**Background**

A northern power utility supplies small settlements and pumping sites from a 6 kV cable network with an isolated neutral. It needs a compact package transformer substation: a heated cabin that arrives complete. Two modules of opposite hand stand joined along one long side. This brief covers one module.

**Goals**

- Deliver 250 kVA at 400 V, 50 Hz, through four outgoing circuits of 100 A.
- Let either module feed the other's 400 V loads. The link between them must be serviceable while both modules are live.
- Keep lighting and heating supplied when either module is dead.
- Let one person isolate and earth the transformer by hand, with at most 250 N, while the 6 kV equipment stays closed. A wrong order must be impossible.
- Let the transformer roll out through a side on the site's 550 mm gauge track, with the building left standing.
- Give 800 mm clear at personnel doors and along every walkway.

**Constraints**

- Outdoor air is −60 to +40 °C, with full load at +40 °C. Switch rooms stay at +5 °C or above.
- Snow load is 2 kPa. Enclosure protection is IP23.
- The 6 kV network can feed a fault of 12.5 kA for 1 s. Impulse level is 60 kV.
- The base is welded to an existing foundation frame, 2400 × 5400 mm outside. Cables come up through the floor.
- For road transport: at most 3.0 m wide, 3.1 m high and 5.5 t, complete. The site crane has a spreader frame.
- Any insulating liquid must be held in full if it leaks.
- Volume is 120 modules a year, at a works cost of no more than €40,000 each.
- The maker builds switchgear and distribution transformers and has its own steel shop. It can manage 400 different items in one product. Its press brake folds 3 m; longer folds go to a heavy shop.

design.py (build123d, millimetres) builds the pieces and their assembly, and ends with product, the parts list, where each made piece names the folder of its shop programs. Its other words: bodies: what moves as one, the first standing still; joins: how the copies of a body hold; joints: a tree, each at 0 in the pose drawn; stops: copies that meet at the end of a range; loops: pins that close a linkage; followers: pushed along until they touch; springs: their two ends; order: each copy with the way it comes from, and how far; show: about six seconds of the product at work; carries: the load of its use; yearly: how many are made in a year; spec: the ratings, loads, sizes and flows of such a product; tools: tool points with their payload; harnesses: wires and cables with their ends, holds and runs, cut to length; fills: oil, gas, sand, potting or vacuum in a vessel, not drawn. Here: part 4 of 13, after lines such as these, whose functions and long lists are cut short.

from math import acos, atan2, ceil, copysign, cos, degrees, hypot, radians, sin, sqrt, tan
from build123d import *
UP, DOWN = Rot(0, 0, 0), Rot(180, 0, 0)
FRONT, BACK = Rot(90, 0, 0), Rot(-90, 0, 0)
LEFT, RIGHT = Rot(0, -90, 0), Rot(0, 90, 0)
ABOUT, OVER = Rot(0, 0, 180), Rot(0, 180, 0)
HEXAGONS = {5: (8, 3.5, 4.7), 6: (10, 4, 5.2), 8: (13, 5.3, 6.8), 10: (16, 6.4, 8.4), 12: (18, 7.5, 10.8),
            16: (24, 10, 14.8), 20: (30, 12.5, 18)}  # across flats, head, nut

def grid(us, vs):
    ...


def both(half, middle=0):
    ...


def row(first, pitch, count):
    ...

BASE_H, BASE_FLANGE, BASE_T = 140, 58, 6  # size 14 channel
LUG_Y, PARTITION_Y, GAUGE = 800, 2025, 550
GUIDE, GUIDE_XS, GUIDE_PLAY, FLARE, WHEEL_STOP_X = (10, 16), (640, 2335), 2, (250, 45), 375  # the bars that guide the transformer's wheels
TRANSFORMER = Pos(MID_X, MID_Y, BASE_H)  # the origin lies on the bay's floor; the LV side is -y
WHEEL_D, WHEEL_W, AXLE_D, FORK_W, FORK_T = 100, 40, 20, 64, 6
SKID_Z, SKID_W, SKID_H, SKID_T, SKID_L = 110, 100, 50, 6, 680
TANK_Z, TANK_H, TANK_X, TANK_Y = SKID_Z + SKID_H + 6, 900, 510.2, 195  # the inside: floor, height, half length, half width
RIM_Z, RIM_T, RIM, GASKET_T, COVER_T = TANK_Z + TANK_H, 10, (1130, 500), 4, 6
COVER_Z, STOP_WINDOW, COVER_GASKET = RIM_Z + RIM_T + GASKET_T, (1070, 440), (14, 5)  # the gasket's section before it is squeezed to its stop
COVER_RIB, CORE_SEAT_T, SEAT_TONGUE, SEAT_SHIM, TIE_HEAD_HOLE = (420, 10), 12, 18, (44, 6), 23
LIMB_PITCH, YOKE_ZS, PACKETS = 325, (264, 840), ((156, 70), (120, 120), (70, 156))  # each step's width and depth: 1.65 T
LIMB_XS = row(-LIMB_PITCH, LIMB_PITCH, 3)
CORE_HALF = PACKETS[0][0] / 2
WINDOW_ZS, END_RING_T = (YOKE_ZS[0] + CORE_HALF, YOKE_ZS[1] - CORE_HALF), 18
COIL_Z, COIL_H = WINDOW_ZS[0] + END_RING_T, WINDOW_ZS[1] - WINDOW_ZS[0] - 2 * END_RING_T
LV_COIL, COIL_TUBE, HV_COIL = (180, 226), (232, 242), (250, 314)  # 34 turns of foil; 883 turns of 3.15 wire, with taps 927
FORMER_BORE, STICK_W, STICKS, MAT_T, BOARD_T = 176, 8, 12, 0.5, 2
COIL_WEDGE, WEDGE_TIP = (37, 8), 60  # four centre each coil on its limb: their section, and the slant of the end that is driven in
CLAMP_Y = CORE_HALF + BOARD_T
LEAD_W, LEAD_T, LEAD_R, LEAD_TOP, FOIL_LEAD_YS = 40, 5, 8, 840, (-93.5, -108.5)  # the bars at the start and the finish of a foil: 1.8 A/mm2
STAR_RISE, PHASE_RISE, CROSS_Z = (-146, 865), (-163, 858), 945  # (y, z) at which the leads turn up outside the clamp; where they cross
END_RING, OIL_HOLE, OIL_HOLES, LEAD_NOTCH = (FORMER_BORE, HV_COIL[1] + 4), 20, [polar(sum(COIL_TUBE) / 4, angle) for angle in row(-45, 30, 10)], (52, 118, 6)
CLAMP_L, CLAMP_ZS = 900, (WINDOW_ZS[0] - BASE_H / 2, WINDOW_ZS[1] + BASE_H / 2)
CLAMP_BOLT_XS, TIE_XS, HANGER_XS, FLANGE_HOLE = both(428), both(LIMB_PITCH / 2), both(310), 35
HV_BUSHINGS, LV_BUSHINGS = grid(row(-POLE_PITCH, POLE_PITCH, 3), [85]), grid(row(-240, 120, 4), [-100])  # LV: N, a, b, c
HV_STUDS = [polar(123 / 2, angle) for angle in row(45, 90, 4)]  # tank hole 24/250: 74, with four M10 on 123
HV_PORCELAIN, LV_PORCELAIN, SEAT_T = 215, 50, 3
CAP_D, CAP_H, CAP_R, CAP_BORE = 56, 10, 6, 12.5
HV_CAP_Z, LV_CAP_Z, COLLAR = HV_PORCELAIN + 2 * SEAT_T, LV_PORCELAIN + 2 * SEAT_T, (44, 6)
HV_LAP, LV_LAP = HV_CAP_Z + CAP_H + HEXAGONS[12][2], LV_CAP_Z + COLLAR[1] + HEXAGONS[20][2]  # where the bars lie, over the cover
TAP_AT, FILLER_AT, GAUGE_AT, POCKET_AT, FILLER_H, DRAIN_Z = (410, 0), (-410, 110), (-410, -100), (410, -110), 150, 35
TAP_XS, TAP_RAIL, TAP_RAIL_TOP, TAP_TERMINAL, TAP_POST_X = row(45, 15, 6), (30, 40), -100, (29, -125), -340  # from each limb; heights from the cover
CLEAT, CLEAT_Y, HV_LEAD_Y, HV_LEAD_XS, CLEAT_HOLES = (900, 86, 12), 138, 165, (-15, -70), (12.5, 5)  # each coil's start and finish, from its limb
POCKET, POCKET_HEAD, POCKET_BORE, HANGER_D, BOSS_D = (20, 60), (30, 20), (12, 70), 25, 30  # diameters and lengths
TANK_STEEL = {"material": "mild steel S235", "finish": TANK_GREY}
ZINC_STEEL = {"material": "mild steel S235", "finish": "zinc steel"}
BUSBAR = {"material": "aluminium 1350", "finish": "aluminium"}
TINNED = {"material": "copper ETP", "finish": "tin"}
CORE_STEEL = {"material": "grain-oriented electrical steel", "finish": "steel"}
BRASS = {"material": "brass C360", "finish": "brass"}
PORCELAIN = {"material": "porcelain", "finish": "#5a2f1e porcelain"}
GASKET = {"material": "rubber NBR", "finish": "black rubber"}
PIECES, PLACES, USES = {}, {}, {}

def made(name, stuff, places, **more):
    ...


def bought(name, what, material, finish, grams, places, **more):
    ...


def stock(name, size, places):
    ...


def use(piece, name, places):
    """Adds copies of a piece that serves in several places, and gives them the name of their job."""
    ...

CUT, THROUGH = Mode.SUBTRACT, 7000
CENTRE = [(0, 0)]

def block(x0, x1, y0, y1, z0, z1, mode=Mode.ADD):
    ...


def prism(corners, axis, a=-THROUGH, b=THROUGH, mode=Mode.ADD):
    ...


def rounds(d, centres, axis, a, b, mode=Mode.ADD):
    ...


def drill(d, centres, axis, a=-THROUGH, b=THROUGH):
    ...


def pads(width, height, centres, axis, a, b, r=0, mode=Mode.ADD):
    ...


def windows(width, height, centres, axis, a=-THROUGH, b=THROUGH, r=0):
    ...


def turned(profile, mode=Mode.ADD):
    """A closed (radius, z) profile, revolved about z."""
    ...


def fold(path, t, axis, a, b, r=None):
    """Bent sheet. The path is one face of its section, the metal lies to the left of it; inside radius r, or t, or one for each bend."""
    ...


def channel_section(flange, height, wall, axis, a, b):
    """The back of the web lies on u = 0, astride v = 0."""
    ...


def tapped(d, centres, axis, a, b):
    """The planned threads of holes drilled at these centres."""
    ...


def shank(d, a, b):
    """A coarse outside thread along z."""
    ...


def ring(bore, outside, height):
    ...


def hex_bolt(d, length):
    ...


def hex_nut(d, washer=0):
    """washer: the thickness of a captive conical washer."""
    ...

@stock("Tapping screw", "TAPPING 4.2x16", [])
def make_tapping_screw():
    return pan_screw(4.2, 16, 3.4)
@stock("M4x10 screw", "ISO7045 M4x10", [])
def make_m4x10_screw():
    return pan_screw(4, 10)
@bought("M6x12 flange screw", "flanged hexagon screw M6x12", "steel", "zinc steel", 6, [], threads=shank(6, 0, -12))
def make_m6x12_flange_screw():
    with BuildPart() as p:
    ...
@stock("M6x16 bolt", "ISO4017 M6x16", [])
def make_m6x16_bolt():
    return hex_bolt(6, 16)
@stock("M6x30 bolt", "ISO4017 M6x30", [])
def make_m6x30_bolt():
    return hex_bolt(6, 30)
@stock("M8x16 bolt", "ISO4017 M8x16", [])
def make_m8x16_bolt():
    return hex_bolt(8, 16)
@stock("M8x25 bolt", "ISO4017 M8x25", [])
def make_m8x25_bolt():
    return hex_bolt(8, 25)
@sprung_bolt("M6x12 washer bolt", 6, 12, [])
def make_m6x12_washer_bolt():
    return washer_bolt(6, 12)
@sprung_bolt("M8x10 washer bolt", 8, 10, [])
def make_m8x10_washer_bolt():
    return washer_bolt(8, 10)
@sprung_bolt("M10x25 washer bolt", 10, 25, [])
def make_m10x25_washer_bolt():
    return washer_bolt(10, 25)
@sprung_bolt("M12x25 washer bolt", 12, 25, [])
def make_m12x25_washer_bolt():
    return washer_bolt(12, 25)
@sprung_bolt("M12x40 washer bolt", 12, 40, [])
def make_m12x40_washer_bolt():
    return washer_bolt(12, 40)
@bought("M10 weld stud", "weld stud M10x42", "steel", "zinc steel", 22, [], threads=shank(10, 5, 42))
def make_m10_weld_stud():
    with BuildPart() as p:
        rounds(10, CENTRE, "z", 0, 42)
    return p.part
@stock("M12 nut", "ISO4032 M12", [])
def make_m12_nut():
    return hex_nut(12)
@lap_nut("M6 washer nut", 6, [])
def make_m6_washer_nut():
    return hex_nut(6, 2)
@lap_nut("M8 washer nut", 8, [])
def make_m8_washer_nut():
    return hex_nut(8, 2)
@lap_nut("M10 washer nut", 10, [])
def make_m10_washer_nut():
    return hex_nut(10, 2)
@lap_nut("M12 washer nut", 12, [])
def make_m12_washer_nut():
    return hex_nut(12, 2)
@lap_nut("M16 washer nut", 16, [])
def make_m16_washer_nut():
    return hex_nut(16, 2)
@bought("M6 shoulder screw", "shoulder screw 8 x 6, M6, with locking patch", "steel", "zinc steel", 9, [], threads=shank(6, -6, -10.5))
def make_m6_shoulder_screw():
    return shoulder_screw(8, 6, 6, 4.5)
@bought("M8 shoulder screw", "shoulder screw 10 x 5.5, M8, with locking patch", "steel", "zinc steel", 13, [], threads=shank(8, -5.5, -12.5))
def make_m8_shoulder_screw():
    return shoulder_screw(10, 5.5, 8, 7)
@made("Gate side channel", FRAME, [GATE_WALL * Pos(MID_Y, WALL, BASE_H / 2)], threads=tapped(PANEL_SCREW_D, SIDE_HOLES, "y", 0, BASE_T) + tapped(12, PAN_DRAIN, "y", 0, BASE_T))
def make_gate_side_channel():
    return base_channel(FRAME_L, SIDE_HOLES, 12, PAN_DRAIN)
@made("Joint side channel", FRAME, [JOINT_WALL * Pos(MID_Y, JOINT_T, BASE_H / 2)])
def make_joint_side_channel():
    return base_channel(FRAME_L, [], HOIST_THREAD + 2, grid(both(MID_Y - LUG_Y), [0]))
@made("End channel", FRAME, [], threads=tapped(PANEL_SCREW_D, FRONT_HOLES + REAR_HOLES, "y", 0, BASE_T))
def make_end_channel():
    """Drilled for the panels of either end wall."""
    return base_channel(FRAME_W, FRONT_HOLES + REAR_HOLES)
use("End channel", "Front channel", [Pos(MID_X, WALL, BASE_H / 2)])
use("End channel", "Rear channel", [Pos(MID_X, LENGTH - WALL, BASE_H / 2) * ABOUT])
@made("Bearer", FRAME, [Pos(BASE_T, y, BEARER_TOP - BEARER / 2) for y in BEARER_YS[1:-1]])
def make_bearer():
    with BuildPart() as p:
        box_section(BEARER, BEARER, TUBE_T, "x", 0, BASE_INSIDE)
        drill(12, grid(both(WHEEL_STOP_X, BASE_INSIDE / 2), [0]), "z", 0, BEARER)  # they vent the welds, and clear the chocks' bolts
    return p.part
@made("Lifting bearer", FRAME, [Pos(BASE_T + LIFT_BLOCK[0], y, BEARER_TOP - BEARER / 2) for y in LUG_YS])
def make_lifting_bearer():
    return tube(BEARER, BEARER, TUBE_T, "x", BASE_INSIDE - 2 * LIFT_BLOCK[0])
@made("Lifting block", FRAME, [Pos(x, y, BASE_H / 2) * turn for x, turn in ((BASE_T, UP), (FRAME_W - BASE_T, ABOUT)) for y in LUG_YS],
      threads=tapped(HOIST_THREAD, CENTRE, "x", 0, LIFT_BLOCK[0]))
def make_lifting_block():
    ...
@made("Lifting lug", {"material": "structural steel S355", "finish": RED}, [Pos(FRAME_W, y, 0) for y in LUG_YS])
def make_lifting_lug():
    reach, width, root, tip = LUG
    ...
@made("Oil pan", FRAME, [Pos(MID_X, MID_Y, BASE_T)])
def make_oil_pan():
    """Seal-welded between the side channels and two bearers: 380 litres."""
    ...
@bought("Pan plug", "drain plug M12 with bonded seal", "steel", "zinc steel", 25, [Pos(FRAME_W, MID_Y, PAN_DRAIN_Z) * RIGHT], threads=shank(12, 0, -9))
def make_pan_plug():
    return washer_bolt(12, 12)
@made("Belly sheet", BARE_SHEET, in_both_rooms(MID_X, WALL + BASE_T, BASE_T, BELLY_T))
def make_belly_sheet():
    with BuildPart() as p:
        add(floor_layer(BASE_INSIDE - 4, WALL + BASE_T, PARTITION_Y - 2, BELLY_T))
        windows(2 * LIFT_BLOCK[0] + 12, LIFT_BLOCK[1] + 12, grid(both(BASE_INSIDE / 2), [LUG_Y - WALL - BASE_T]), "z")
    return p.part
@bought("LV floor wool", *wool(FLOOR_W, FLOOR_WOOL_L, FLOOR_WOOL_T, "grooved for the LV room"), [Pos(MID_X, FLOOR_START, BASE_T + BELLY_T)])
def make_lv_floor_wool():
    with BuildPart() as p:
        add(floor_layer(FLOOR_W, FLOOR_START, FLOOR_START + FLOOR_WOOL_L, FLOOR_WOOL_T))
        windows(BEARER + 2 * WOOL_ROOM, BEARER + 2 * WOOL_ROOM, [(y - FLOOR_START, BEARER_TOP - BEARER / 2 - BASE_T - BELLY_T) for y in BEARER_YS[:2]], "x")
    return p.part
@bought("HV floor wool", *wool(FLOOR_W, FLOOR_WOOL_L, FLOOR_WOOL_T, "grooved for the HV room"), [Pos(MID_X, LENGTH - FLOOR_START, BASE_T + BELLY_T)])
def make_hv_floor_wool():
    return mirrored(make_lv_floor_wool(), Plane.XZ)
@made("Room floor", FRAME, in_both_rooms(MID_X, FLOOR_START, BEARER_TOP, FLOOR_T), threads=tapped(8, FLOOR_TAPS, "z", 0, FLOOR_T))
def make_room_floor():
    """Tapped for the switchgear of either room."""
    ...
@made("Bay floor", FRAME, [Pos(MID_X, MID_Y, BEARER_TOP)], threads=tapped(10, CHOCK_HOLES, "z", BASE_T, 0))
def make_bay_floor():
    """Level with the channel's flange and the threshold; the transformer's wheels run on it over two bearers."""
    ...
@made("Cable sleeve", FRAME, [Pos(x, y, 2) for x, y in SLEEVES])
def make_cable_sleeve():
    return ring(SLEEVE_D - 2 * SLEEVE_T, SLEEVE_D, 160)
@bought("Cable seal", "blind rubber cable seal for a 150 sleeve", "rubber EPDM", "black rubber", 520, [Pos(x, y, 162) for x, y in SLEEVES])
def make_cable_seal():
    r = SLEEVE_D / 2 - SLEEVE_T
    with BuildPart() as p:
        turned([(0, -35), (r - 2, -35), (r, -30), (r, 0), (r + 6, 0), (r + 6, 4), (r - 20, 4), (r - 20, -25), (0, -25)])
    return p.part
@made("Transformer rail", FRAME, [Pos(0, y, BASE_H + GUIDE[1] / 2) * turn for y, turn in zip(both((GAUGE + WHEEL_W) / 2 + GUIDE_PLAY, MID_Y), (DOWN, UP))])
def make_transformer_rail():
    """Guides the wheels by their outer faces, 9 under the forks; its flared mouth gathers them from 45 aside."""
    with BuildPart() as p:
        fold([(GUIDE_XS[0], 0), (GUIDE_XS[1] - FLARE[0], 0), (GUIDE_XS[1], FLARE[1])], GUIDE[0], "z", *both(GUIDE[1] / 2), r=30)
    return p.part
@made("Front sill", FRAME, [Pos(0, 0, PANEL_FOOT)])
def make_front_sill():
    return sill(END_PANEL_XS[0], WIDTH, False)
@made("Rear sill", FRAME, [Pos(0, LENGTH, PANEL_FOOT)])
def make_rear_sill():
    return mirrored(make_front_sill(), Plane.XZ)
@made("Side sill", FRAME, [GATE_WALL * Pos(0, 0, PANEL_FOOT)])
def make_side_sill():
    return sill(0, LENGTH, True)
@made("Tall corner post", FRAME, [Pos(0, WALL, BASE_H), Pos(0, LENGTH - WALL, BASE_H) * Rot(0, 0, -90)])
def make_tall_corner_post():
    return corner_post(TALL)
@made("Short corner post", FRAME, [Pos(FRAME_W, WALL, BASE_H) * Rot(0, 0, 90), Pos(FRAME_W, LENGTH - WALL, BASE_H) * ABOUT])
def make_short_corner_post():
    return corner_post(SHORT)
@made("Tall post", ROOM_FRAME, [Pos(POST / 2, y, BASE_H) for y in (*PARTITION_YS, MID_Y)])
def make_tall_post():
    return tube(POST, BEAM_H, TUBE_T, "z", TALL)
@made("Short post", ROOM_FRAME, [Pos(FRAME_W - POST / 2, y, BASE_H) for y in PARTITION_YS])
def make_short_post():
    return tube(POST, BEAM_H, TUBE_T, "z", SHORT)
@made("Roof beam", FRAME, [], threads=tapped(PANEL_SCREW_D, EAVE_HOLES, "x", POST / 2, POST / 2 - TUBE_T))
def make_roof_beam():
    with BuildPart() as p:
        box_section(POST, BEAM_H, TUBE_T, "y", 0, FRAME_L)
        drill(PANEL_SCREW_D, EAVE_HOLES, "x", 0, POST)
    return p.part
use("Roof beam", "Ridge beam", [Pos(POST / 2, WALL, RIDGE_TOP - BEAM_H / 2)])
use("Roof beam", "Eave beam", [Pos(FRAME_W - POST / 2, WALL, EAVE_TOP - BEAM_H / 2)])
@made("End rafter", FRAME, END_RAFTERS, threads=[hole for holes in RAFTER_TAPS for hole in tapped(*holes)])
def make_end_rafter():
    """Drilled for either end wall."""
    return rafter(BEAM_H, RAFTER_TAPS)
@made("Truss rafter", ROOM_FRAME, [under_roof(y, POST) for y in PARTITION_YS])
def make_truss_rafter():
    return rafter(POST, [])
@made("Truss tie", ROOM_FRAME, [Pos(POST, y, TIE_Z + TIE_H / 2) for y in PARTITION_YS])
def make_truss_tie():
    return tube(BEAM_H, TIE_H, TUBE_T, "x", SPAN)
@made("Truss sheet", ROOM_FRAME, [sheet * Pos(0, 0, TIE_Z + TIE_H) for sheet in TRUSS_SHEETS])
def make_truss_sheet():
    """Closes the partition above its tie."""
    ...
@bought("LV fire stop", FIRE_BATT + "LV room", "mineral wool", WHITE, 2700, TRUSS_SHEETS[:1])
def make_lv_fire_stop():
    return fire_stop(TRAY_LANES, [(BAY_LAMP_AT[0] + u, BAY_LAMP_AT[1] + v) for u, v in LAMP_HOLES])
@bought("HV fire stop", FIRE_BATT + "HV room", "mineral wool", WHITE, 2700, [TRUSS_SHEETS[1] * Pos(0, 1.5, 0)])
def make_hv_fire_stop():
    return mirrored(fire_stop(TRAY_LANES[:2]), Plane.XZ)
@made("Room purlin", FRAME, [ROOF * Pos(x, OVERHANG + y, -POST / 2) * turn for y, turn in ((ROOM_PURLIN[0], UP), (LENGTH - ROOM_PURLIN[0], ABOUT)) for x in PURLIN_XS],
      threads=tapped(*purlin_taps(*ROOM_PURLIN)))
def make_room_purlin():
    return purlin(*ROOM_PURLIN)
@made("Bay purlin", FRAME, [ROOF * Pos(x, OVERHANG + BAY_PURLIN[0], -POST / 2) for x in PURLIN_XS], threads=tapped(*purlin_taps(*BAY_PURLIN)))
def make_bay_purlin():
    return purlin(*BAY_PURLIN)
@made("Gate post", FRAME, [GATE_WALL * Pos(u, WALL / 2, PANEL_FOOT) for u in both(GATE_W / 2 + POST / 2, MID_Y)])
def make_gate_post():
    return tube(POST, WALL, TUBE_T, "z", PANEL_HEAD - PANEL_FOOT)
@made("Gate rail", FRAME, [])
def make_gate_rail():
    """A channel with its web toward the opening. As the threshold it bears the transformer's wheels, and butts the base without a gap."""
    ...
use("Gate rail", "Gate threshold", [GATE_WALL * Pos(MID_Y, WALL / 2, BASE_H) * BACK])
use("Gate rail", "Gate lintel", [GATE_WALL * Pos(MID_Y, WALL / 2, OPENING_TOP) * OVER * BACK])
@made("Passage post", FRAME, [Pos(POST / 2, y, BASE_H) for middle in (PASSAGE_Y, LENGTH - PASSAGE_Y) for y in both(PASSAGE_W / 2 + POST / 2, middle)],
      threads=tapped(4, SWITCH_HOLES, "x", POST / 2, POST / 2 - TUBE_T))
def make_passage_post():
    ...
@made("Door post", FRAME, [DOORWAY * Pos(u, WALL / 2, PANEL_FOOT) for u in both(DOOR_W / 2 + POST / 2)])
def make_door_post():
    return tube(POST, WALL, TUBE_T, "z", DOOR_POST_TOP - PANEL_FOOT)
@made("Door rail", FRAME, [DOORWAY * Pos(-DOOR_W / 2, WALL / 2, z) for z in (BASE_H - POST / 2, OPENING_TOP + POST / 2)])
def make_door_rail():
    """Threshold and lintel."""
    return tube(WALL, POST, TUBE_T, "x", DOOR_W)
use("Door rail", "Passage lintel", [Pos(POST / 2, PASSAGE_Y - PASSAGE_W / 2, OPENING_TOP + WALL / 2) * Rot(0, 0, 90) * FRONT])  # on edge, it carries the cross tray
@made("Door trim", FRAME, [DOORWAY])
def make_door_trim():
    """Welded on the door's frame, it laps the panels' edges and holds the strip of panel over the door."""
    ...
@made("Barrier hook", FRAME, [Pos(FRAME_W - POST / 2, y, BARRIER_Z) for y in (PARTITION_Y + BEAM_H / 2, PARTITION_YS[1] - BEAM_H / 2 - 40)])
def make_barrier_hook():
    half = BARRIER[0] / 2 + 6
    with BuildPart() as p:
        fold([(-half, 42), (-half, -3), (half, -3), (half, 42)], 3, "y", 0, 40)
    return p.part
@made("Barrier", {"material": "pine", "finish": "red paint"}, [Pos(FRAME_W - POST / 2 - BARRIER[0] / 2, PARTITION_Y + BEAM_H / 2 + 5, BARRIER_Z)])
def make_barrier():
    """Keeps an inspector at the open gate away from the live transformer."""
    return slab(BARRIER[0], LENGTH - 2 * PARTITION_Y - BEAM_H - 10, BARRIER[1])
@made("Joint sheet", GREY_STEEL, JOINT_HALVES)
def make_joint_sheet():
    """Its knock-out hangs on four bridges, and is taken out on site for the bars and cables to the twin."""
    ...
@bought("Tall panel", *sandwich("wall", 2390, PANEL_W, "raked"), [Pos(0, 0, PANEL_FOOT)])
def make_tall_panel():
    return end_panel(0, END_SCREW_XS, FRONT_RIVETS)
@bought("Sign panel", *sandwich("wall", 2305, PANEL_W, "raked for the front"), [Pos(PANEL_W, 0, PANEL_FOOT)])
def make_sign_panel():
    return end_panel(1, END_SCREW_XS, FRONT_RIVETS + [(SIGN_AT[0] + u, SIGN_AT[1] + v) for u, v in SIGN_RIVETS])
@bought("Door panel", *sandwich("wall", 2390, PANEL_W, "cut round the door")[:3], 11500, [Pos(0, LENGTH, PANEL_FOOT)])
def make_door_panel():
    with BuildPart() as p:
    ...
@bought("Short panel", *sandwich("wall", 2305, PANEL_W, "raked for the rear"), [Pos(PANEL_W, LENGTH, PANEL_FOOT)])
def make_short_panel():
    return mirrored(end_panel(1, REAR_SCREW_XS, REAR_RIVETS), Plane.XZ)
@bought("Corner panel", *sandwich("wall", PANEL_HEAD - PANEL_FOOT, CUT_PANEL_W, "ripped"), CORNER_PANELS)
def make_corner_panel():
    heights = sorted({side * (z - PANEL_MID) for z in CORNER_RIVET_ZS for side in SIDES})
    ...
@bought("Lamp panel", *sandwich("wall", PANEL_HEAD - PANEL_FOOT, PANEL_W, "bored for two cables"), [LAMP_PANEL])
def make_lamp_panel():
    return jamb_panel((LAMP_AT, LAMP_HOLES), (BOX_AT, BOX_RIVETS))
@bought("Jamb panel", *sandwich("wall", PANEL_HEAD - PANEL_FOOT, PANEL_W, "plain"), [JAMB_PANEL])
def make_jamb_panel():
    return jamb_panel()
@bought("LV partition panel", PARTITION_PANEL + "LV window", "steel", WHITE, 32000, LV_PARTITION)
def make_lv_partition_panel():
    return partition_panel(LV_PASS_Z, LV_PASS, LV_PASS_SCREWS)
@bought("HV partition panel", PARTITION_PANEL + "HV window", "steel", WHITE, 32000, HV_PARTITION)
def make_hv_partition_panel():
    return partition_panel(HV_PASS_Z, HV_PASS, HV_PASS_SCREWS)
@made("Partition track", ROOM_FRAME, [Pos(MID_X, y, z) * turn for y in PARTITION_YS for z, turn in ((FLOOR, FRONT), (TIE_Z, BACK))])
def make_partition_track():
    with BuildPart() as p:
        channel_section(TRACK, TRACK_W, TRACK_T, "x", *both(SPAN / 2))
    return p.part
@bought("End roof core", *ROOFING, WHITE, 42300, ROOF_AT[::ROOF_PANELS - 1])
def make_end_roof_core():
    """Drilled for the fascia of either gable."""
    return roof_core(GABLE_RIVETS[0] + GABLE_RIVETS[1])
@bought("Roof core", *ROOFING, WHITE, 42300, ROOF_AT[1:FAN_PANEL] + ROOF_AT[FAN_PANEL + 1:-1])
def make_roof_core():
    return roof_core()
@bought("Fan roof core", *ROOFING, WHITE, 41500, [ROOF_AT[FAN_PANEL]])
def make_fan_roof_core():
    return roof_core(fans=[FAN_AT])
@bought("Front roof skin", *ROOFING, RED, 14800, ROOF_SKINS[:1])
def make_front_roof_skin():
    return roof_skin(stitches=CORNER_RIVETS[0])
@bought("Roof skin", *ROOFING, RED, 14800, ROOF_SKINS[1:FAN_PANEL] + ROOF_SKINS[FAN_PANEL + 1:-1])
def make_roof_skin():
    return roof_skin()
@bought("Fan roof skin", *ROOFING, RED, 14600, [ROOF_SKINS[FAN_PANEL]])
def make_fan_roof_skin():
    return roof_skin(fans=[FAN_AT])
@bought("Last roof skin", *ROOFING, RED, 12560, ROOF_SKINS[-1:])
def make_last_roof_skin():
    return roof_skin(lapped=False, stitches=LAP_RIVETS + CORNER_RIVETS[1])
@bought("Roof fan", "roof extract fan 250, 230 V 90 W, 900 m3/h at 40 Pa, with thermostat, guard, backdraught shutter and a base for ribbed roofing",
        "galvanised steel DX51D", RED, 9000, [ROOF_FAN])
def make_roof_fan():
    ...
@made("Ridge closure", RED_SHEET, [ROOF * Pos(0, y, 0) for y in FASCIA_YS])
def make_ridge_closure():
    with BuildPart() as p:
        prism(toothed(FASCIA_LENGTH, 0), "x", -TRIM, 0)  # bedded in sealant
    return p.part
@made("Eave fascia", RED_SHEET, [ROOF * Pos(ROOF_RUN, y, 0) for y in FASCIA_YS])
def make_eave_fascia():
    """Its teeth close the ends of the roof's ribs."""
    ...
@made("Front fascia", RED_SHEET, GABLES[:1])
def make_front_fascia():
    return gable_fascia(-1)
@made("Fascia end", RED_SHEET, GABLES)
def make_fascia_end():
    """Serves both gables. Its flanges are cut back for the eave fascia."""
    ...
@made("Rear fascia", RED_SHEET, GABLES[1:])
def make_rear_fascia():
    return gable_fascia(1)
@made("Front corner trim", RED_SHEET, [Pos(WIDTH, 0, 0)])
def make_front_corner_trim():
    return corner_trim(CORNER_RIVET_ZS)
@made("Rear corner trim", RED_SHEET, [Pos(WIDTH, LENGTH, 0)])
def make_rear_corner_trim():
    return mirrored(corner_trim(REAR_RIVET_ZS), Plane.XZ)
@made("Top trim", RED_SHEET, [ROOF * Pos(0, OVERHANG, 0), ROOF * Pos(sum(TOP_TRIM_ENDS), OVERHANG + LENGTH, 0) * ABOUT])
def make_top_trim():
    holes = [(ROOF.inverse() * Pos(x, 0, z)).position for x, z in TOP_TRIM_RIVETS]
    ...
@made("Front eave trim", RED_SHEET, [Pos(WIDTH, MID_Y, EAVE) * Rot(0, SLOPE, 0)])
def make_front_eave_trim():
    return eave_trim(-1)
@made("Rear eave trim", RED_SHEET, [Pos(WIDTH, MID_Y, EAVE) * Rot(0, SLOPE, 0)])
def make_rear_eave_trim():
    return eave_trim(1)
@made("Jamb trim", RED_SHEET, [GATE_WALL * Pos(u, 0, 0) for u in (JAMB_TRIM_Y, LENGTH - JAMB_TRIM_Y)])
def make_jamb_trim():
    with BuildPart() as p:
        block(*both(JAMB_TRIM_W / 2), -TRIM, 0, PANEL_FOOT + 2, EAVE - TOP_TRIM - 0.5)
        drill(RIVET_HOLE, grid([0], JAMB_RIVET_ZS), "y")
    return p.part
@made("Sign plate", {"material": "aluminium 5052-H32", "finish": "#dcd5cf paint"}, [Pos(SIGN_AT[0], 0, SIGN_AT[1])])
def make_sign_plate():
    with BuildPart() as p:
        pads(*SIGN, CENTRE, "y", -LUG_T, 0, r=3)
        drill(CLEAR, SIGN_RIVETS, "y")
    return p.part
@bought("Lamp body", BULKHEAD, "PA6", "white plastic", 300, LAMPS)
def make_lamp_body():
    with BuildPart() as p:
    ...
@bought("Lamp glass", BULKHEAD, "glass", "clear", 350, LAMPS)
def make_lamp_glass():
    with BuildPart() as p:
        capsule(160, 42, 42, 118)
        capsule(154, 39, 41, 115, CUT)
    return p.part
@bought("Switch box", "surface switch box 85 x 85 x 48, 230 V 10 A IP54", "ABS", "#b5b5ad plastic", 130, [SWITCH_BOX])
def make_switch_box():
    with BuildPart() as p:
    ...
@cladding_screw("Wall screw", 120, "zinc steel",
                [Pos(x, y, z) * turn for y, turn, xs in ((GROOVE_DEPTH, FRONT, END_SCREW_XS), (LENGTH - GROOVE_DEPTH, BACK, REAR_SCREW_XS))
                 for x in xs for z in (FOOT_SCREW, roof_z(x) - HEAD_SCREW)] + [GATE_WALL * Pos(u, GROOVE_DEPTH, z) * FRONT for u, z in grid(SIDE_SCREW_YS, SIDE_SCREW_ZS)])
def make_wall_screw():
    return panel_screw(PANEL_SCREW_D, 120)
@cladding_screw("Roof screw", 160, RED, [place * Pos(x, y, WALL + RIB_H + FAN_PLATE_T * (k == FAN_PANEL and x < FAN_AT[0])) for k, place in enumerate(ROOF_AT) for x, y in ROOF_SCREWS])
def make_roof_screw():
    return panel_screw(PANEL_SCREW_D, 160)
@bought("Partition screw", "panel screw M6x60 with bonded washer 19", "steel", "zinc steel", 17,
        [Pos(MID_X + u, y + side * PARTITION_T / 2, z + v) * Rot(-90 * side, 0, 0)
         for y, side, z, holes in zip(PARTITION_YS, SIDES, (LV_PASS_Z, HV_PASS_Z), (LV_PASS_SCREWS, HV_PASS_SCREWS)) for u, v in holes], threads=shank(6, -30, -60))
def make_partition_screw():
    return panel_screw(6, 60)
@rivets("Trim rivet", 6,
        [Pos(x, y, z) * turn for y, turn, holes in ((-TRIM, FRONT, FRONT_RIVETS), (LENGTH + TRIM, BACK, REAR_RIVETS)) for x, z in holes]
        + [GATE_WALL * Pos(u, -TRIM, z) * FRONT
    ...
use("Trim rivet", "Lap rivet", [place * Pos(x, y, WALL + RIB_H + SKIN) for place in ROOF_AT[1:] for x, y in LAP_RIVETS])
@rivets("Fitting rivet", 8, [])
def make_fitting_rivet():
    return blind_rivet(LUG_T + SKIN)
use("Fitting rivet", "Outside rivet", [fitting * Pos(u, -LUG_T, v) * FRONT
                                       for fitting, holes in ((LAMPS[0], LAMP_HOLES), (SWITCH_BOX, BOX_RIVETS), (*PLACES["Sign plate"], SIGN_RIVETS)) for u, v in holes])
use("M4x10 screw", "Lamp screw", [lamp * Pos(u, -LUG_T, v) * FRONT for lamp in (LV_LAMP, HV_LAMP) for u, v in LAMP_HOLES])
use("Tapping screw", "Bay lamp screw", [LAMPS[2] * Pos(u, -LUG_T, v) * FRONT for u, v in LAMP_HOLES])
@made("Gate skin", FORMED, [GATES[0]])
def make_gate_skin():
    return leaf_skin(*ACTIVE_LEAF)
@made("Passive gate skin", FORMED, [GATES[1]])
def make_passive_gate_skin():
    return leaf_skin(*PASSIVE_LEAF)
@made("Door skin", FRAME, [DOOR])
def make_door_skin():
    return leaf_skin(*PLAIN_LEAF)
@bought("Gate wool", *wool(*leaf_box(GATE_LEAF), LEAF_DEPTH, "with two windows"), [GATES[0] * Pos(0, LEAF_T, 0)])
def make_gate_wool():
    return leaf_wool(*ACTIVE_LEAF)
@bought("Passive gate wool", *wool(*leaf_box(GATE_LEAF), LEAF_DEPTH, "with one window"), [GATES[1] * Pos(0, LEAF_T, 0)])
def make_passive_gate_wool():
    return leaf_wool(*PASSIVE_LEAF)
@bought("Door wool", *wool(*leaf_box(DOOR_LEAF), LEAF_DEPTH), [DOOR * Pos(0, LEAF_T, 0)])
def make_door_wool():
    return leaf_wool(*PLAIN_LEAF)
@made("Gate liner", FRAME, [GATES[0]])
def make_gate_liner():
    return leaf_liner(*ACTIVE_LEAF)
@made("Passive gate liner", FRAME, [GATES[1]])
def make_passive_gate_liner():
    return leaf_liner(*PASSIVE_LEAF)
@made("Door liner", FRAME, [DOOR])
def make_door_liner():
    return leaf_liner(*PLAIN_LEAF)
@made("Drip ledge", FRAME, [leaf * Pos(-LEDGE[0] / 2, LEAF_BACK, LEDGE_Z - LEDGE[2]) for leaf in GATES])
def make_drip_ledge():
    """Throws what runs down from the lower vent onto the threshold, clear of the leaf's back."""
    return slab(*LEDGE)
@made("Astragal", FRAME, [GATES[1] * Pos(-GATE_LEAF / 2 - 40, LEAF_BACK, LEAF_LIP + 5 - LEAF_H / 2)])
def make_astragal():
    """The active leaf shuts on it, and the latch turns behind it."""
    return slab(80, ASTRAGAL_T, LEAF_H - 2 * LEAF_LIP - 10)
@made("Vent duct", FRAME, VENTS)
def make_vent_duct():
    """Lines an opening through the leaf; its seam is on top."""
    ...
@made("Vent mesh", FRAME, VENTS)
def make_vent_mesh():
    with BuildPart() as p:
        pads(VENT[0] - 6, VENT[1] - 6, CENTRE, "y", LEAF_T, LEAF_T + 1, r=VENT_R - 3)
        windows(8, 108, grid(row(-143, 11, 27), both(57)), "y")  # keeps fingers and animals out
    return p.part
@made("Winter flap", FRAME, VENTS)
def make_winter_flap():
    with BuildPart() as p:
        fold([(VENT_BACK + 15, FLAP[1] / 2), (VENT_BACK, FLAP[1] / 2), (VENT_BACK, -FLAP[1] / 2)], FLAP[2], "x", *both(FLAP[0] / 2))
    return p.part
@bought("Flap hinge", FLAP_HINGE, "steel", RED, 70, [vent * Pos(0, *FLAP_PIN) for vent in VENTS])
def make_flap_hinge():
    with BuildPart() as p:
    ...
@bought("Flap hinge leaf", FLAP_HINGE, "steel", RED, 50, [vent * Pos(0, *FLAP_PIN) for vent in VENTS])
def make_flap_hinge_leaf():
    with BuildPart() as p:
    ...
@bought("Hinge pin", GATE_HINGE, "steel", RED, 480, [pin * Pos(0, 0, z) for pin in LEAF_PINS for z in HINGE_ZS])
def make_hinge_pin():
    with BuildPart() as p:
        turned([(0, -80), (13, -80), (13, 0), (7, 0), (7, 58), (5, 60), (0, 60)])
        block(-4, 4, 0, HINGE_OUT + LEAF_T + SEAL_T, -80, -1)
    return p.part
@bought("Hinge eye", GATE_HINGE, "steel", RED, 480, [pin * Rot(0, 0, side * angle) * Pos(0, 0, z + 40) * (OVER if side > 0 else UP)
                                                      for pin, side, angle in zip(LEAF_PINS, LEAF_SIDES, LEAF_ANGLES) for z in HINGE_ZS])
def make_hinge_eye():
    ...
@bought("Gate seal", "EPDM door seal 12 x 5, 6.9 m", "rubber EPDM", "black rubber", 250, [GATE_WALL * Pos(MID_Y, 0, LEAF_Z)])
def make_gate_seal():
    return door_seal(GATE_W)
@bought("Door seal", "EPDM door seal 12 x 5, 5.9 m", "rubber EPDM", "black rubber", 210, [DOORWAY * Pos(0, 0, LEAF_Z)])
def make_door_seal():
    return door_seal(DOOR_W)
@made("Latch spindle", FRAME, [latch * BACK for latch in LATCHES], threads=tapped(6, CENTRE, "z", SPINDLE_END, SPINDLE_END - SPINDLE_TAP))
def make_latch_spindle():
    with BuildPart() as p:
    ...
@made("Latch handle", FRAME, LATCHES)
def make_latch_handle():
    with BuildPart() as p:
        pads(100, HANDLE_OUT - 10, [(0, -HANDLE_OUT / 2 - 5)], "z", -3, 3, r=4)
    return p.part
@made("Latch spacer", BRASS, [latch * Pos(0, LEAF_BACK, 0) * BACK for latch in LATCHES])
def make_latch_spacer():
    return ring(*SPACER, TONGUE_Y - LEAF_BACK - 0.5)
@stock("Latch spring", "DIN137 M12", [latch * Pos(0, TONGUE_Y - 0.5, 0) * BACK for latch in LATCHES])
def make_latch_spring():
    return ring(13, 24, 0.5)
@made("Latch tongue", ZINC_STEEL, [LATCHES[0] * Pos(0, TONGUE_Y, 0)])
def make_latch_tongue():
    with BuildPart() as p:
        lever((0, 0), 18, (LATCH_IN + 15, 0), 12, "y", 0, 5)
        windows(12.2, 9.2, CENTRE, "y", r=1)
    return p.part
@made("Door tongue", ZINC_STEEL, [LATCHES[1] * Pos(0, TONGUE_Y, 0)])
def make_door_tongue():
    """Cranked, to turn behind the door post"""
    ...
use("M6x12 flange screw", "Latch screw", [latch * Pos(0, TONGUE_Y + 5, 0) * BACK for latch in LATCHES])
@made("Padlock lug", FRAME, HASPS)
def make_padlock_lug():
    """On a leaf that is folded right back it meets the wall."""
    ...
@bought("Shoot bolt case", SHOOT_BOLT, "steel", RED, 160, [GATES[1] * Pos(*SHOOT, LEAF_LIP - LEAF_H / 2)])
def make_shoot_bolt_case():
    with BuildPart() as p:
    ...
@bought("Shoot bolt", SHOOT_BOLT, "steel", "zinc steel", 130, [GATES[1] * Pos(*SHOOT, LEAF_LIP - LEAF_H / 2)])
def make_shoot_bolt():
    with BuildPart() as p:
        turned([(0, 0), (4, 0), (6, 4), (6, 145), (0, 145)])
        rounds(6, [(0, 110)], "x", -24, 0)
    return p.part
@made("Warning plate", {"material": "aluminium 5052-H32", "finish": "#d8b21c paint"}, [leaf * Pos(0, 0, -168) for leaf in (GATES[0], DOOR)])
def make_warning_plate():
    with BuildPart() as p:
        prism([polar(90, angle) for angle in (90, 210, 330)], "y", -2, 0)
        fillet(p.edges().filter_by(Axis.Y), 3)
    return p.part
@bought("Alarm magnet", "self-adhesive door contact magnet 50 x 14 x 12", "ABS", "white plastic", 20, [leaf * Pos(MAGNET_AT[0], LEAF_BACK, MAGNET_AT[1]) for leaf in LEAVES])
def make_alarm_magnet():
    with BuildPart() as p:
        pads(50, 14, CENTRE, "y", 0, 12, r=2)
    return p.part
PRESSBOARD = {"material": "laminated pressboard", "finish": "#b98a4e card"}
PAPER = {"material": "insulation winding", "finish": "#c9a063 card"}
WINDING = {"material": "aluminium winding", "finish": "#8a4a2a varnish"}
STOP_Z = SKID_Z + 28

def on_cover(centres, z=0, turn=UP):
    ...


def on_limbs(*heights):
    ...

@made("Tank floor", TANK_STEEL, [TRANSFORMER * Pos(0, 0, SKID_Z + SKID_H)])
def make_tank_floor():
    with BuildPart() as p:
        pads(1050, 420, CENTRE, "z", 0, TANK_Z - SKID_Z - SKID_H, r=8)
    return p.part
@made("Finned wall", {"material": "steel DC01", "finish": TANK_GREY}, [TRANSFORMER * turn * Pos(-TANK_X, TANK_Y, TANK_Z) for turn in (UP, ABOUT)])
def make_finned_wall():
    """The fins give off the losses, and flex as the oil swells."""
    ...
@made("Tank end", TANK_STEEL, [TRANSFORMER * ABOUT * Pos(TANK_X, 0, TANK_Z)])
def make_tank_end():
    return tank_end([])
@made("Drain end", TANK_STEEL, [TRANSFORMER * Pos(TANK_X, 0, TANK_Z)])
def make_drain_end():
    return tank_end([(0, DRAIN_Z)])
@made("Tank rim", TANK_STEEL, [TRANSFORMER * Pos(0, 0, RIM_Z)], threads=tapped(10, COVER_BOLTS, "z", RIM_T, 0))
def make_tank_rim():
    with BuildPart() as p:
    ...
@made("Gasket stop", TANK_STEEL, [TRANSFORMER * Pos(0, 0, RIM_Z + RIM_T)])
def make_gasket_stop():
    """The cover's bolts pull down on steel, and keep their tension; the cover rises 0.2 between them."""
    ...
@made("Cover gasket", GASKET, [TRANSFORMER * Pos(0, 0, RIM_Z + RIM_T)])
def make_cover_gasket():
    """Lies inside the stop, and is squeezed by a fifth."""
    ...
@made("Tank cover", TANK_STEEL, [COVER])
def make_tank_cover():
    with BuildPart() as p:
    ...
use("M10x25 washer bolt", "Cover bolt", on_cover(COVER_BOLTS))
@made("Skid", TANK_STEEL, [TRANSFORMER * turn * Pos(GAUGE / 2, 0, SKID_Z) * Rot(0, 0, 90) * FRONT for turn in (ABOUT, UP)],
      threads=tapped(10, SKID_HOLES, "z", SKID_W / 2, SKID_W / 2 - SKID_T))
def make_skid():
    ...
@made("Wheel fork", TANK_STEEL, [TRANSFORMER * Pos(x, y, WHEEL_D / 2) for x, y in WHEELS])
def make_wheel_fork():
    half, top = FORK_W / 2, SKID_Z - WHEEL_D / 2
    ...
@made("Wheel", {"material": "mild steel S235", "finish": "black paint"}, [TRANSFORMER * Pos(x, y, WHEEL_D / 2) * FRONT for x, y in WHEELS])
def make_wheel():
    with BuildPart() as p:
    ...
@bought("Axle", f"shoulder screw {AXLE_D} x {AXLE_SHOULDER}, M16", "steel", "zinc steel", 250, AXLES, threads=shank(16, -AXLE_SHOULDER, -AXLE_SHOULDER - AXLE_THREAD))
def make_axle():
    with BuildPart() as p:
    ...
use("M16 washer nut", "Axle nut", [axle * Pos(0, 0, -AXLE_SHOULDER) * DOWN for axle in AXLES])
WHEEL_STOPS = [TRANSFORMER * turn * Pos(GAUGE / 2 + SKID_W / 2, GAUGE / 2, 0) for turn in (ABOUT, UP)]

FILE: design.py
STOP_REACH = WHEEL_STOP_X - GAUGE / 2 - SKID_W / 2


@made("Wheel stop", ZINC_STEEL, WHEEL_STOPS)
def make_wheel_stop():
    """Chocks the wheel and ties the skid to the floor."""
    with BuildPart() as p:
        fold([(0, STOP_Z + 18), (0, 0), (STOP_REACH + 20, 0)], 6, "y", -40, WHEEL_W / 2, r=8)
        drill(11, [(0, STOP_Z)], "x")
        drill(11, [(STOP_REACH, 0)], "z")
    return p.part


use("M10x25 washer bolt", "Stop bolt", [stop * Pos(6, 0, STOP_Z) * RIGHT for stop in WHEEL_STOPS])
use("M10x25 washer bolt", "Chock bolt", [stop * Pos(STOP_REACH, 0, 6) for stop in WHEEL_STOPS])


@made("Yoke", CORE_STEEL, [TRANSFORMER * Pos(0, 0, z) for z in YOKE_ZS])
def make_yoke():
    with BuildPart() as p:
        for width, depth in PACKETS:
            Box(2 * LIMB_PITCH + width, depth, width)
    return p.part


@made("Limb", CORE_STEEL, on_limbs(sum(YOKE_ZS) / 2))
def make_limb():
    with BuildPart() as p:
        for width, depth in PACKETS:
            Box(width, depth, YOKE_ZS[1] - YOKE_ZS[0])
        for width, depth in PACKETS:
            windows(depth, width, grid([0], both((YOKE_ZS[1] - YOKE_ZS[0]) / 2)), "x")
    return p.part


@made("Coil former", PAPER, on_limbs(COIL_Z))
def make_coil_former():
    """It clears the corners of the limb by 2.5, and oil rises in the steps between them."""
    return ring(FORMER_BORE, LV_COIL[0], COIL_H)


@made("Coil wedge", {"material": "beech", "finish": "beech"}, [limb * Rot(0, 0, angle) * Pos(CORE_HALF + COIL_WEDGE[1] / 2, 0, 0) for limb in on_limbs(COIL_Z) for angle in row(0, 90, 4)])
def make_coil_wedge():
    (width, t), slant = COIL_WEDGE, COIL_WEDGE[1] * tan(radians(WEDGE_TIP))
    with BuildPart() as p:
        prism([(-t / 2, -slant), (t / 2, 0), (t / 2, COIL_H + END_RING_T / 2), (-t / 2, COIL_H + END_RING_T / 2)], "y", *both(width / 2))
    return p.part


@made("LV winding", WINDING, on_limbs(COIL_Z))
def make_lv_winding():
    """A bar is welded along each end of the foil, and stands out at the top."""
    with BuildPart() as p:
        add(ring(*LV_COIL, COIL_H))
        pads(LEAD_W, LEAD_T, grid([0], FOIL_LEAD_YS), "z", COIL_H, LEAD_TOP - COIL_Z)
    return p.part


def duct_mat(bore, outside):
    """Sticks on a paper backing, wrapped round a coil: oil rises between them."""
    with BuildPart() as p:
        with PolarLocations((bore + outside) / 4, STICKS):
            Box(outside - bore, STICK_W, COIL_H, align=(Align.CENTER, Align.CENTER, Align.MIN))
        add(ring(outside - 2 * MAT_T, outside, COIL_H))
        add(ring(bore, outside, COIL_H), mode=Mode.INTERSECT)
    return p.part


@bought("Inner duct mat", "pressboard duct mat, sticks 8 x 2.5", "pressboard", "#d8b87c card", 270, on_limbs(COIL_Z))
def make_inner_duct_mat():
    return duct_mat(LV_COIL[1], COIL_TUBE[0])


@bought("Outer duct mat", "pressboard duct mat, sticks 8 x 3.5", "pressboard", "#d8b87c card", 330, on_limbs(COIL_Z))
def make_outer_duct_mat():
    return duct_mat(COIL_TUBE[1], HV_COIL[0])


@made("Coil barrier", PAPER, on_limbs(COIL_Z))
def make_coil_barrier():
    return ring(*COIL_TUBE, COIL_H)


@made("HV winding", WINDING, on_limbs(COIL_Z))
def make_hv_winding():
    return ring(*HV_COIL, COIL_H)


@made("End ring", PRESSBOARD, on_limbs(WINDOW_ZS[0], COIL_Z + COIL_H))
def make_end_ring():
    with BuildPart() as p:
        rounds(END_RING[1], CENTRE, "z", 0, END_RING_T)
        drill(END_RING[0], CENTRE, "z")
        drill(OIL_HOLE, OIL_HOLES, "z")  # oil rises between the windings
        windows(*LEAD_NOTCH[:2], [(0, -LEAD_NOTCH[1] / 2)], "z", r=LEAD_NOTCH[2])
    return p.part


CLAMP_TIES, LEAD_WINDOW, LEAD_WINDOWS = grid(TIE_XS, [FLANGE_HOLE]), (LEAD_W + 12, 29, 6), grid(LIMB_XS, [-sum(FOIL_LEAD_YS) / 2 - CLAMP_Y])
CLAMPS = [TRANSFORMER * face * Pos(0, CLAMP_Y, z) * turn for z, turn in zip(CLAMP_ZS, (OVER, UP)) for face in (UP, ABOUT)]


@made("Clamp board", {**PRESSBOARD, "material": "pressboard"}, CLAMPS)
def make_clamp_board():
    """Keeps the clamp from short-circuiting the sheets of the yoke."""
    with BuildPart() as p:
        pads(CLAMP_L, BASE_H, CENTRE, "y", -BOARD_T, 0)
        drill(13.5, grid(CLAMP_BOLT_XS, [0]), "y")
    return p.part


@made("Yoke clamp", TANK_STEEL, CLAMPS)
def make_yoke_clamp():
    """Its windows let the oil into the coils. In the upper LV clamp both bars of a foil pass one window, so that no net current runs through the steel."""
    with BuildPart() as p:
        channel_section(BASE_FLANGE, BASE_H, BASE_T, "x", *both(CLAMP_L / 2))
        drill(13.5, grid(CLAMP_BOLT_XS, [0]), "y")
        drill(13.5, CLAMP_TIES, "z", -BASE_H, 0)
        drill(TIE_HEAD_HOLE, CLAMP_TIES, "z", 0, BASE_H)  # the tie rod's head passes
        drill(13.5, grid(HANGER_XS, [FLANGE_HOLE]), "z", 0, BASE_H)
        windows(*LEAD_WINDOW[:2], LEAD_WINDOWS, "z", -BASE_H, 0, r=LEAD_WINDOW[2])
    return p.part


TIES, HANGERS = (grid(xs, both(CLAMP_Y + FLANGE_HOLE)) for xs in (TIE_XS, HANGER_XS))
HANGER_Z = WINDOW_ZS[1] + BASE_H


@stock("Clamp bolt", "ISO4017 M12x190", [TRANSFORMER * Pos(x, -CLAMP_Y - BASE_T, z) * FRONT for z in CLAMP_ZS for x in CLAMP_BOLT_XS])
def make_clamp_bolt():
    return hex_bolt(12, 190)


use("M12 nut", "Clamp nut", [TRANSFORMER * Pos(x, CLAMP_Y + BASE_T, z) * BACK for z in CLAMP_ZS for x in CLAMP_BOLT_XS])


@bought("Tie rod", "hexagon bolt DIN 601 M12x460", "steel", "zinc steel", 420, [TRANSFORMER * Pos(x, y, WINDOW_ZS[1] + BASE_T) for x, y in TIES], threads=shank(12, -411, -460))
def make_tie_rod():
    return hex_bolt(12, 460)


use("M12 nut", "Tie nut", [TRANSFORMER * Pos(x, y, WINDOW_ZS[0] - BASE_T) * DOWN for x, y in TIES])


def hanger(length):
    with BuildPart() as p:
        rounds(HANGER_D, CENTRE, "z", 0, length)
        drill(12, CENTRE, "z", 0, 30)
    return p.part


@made("Hanger", TANK_STEEL, [TRANSFORMER * Pos(x, y, HANGER_Z) for x, y in HANGERS], threads=tapped(12, CENTRE, "z", 0, 26))
def make_hanger():
    return hanger(COVER_Z - HANGER_Z)


SEAT_TOP = CLAMP_ZS[0] - BASE_H / 2 - SEAT_SHIM[1]


@made("Seat shim", PRESSBOARD, [TRANSFORMER * Pos(x, y, SEAT_TOP) for x, y in grid(TIE_XS, both(CLAMP_Y + FLANGE_HOLE))])
def make_seat_shim():
    """Chosen at tanking from 2 to 10 in steps of 0.5, by the tank's measured depth less the active part's: the core then stands as the cover meets its stop."""
    with BuildPart() as p:
        pads(SEAT_SHIM[0], SEAT_SHIM[0], CENTRE, "z", 0, SEAT_SHIM[1], r=4)
        drill(ceil(hypot(CORE_SEAT_T, SEAT_TONGUE)), CENTRE, "z")
    return p.part


@made("Core seat", TANK_STEEL, [TRANSFORMER * Pos(x, 0, TANK_Z) for x in TIE_XS])
def make_core_seat():
    """The lower clamps stand on it, and its two pointed tongues enter their flanges: the tank's floor takes the core's weight and the jolts of transport."""
    top, y, half, tongue = SEAT_TOP - TANK_Z, CLAMP_Y + FLANGE_HOLE, SEAT_TONGUE / 2, SEAT_TOP + SEAT_SHIM[1] - TANK_Z
    edge = [(y + 45, 0), (y + 22, top), (y + half, top), (y + half, tongue + 8), (y + 2, tongue + 25), (y - 2, tongue + 25), (y - half, tongue + 8), (y - half, top), (CLAMP_Y + 5, top), (CLAMP_Y + 5, 14)]
    with BuildPart() as p:
        prism(edge + [(-u, z) for u, z in edge[::-1]], "x", *both(CORE_SEAT_T / 2))
    return p.part


@made("Changer post", TANK_STEEL, on_cover([(TAP_POST_X, TAP_AT[1])], TAP_RAIL_TOP), threads=tapped(12, CENTRE, "z", 0, 26))
def make_changer_post():
    return hanger(-TAP_RAIL_TOP - COVER_T)

use("M12x25 washer bolt", "Hanger bolt", [TRANSFORMER * Pos(x, y, HANGER_Z - BASE_T) * DOWN for x, y in HANGERS[::2]] + [PLACES["Changer post"][0] * Pos(0, 0, -BASE_T) * DOWN])


CLEAT_Z, TAP_BUNDLE_X = HANGER_Z - BASE_T - CLEAT[2], sum(TAP_XS) / len(TAP_XS)


@made("Lead cleat", {"material": "densified wood", "finish": "beech"}, [TRANSFORMER * Pos(0, 0, CLEAT_Z)])
def make_lead_cleat():
    """Braces the HV leads, 20 of oil or more from the clamp and the tank."""
    with BuildPart() as p:
        pads(*CLEAT[:2], [(0, CLEAT_Y)], "z", 0, CLEAT[2])
        drill(13.5, HANGERS[1::2], "z")
        drill(CLEAT_HOLES[0], grid([x + TAP_BUNDLE_X for x in LIMB_XS], [HV_LEAD_Y]), "z")
        drill(CLEAT_HOLES[1], grid([x + u for x in LIMB_XS for u in HV_LEAD_XS], [HV_LEAD_Y]), "z")
    return p.part


use("M12x40 washer bolt", "Cleat bolt", [TRANSFORMER * Pos(x, y, CLEAT_Z) * DOWN for x, y in HANGERS[1::2]])


@made("HV bushing", PORCELAIN, on_cover(HV_BUSHINGS, SEAT_T))
def make_hv_bushing():
    sheds = [corner for z in (80, 130, 180) for corner in ((38, z - 10), (64, z - 14), (64, z - 4), (38, z + 14))]
    with BuildPart() as p:
        turned([(7, -95), (28, -95), (35, -30), (35, 0), (53, 0), (53, 20), (38, 20), *sheds, (30, HV_PORCELAIN), (7, HV_PORCELAIN)])  # bushing 24/250
        fillet([edge for edge in p.edges().filter_by(GeomType.CIRCLE) if edge.radius > 60], 4)
    return p.part


@made("HV seat ring", GASKET, on_cover(HV_BUSHINGS))
def make_hv_seat_ring():
    return ring(70, 106, SEAT_T)


@made("Bushing clamp", {"material": "stainless steel 304", "finish": "stainless steel"}, [place for turn in (UP, ABOUT) for place in on_cover(HV_BUSHINGS, SEAT_T + 20, turn)])
def make_bushing_clamp():
    with BuildPart() as p:
        rounds(154, CENTRE, "z", 0, 6)
        drill(80, CENTRE, "z")
        block(-80, 80, -80, 1, 0, 6, CUT)
        drill(11, HV_STUDS[:2], "z")
    return p.part


BUSHING_STUDS = [(x + u, y + v) for x, y in HV_BUSHINGS for u, v in HV_STUDS]


use("M10 weld stud", "Bushing stud", on_cover(BUSHING_STUDS))
use("M10 washer nut", "Bushing nut", on_cover(BUSHING_STUDS, SEAT_T + 26))


HV_STEM, LV_STEM, STEM_HEAD = (12, 24, 95 - SEAT_T, HV_LAP + 25), (20, 36, COVER_T + 30, LV_LAP + 35), 8
HV_HEAD_Z, LV_HEAD_Z = -HV_STEM[2] - STEM_HEAD, -LV_STEM[2] - STEM_HEAD  # the faces that take the leads


def stem(d, head, below, above):
    """A bushing's conductor: its head bears under the porcelain, and takes the winding's lead."""
    with BuildPart() as p:
        rounds(head, CENTRE, "z", -below - STEM_HEAD, -below)
        rounds(d, CENTRE, "z", -below, above)
    return p.part


@made("HV stem", {**BRASS, "material": "brass C260"}, on_cover(HV_BUSHINGS), threads=shank(12, HV_STEM[3], HV_LAP - 17))
def make_hv_stem():
    return stem(*HV_STEM)


@made("HV stem gasket", GASKET, on_cover(HV_BUSHINGS, HV_CAP_Z - SEAT_T))
def make_hv_stem_gasket():
    return ring(HV_STEM[0], CAP_D - 6, SEAT_T)


@made("HV stem cap", BRASS, on_cover(HV_BUSHINGS, HV_CAP_Z))
def make_hv_stem_cap():
    with BuildPart() as p:
        rounds(CAP_D, CENTRE, "z", 0, CAP_H)
        fillet(p.edges().sort_by(Axis.Z)[-1], CAP_R)
        drill(CAP_BORE, CENTRE, "z")
    return p.part


use("M12 nut", "HV stem nut", on_cover(HV_BUSHINGS, HV_LAP - HEXAGONS[12][2]))


@made("LV bushing", PORCELAIN, on_cover(LV_BUSHINGS, SEAT_T))
def make_lv_bushing():
    with BuildPart() as p:
        turned([(11, -25), (21.5, -25), (21.5, 0), (35, 0), (35, 16), (26, 24), (33, 32), (24, LV_PORCELAIN), (11, LV_PORCELAIN)])  # bushing 1/630
        fillet([edge for edge in p.edges().filter_by(GeomType.CIRCLE) if edge.radius > 25 and edge.arc_center.Z > 5], 3)
    return p.part


@made("LV seat ring", GASKET, on_cover(LV_BUSHINGS))
def make_lv_seat_ring():
    return ring(43, 70, SEAT_T)


@made("LV bushing foot", PORCELAIN, on_cover(LV_BUSHINGS, -COVER_T, DOWN))
def make_lv_bushing_foot():
    with BuildPart() as p:
        turned([(23, 0), (35, 0), (35, 18), (26, 30), (11, 30), (11, 20), (23, 20)])
    return p.part


@made("LV stem", TINNED, on_cover(LV_BUSHINGS), threads=shank(20, LV_STEM[3], LV_CAP_Z + 1) + tapped(12, CENTRE, "z", LV_HEAD_Z, LV_HEAD_Z + 20))
def make_lv_stem():
    with BuildPart() as p:
        add(stem(*LV_STEM))
        drill(12, CENTRE, "z", LV_HEAD_Z, LV_HEAD_Z + 24)
    return p.part


@made("LV stem gasket", GASKET, on_cover(LV_BUSHINGS, LV_CAP_Z - SEAT_T))
def make_lv_stem_gasket():
    return ring(LV_STEM[0], COLLAR[0], SEAT_T)


@bought("LV stem nut", "tinned brass collar nut M20 for bushing 1/630", "brass", "tin", 130, on_cover(LV_BUSHINGS, LV_CAP_Z),
        threads=tapped(20, CENTRE, "z", COLLAR[1], LV_LAP - LV_CAP_Z))
def make_lv_stem_nut():
    with BuildPart() as p:
        add(ring(LV_STEM[0] + 0.5, *COLLAR))
        with Locations((0, 0, COLLAR[1])):
            add(hex_nut(20))
    return p.part


def foil_lead(k, start_x, start_y, rise):
    """From a lap on the foil's bar, round the clamp's flange and up under the k-th stem, set over sideways on the way."""
    (x, y), top, half = LV_BUSHINGS[k], COVER_Z + COVER_T + LV_HEAD_Z - LEAD_T, LEAD_W / 2
    left, right = sorted((start_x, x))
    with BuildPart() as p:
        fold([(start_y, LEAD_TOP - LEAD_W), (start_y, rise[1]), rise, (rise[0], top), (y + half, top)], LEAD_T, "x", left - half, right + half, LEAD_R)
        if x != start_x:
            way = half if x > start_x else -half
            block(start_x + way, x + way, -TANK_Y, 0, 0, CROSS_Z - half, CUT)
            block(start_x - way, x - way, -TANK_Y, 0, CROSS_Z + half, COVER_Z, CUT)
        drill(13.5, [(x, y)], "z", top, COVER_Z)
    return p.part


@made("Star bar", BUSBAR, [TRANSFORMER])
def make_star_bar():
    """Joins the starts of the three foils, and rises to the neutral."""
    face = FOIL_LEAD_YS[0] - LEAD_T / 2
    with BuildPart() as p:
        add(foil_lead(0, LV_BUSHINGS[0][0], face, STAR_RISE))
        pads(2 * LIMB_PITCH + LEAD_W, LEAD_W, [(0, LEAD_TOP - LEAD_W / 2)], "y", face - LEAD_T, face)
    return p.part
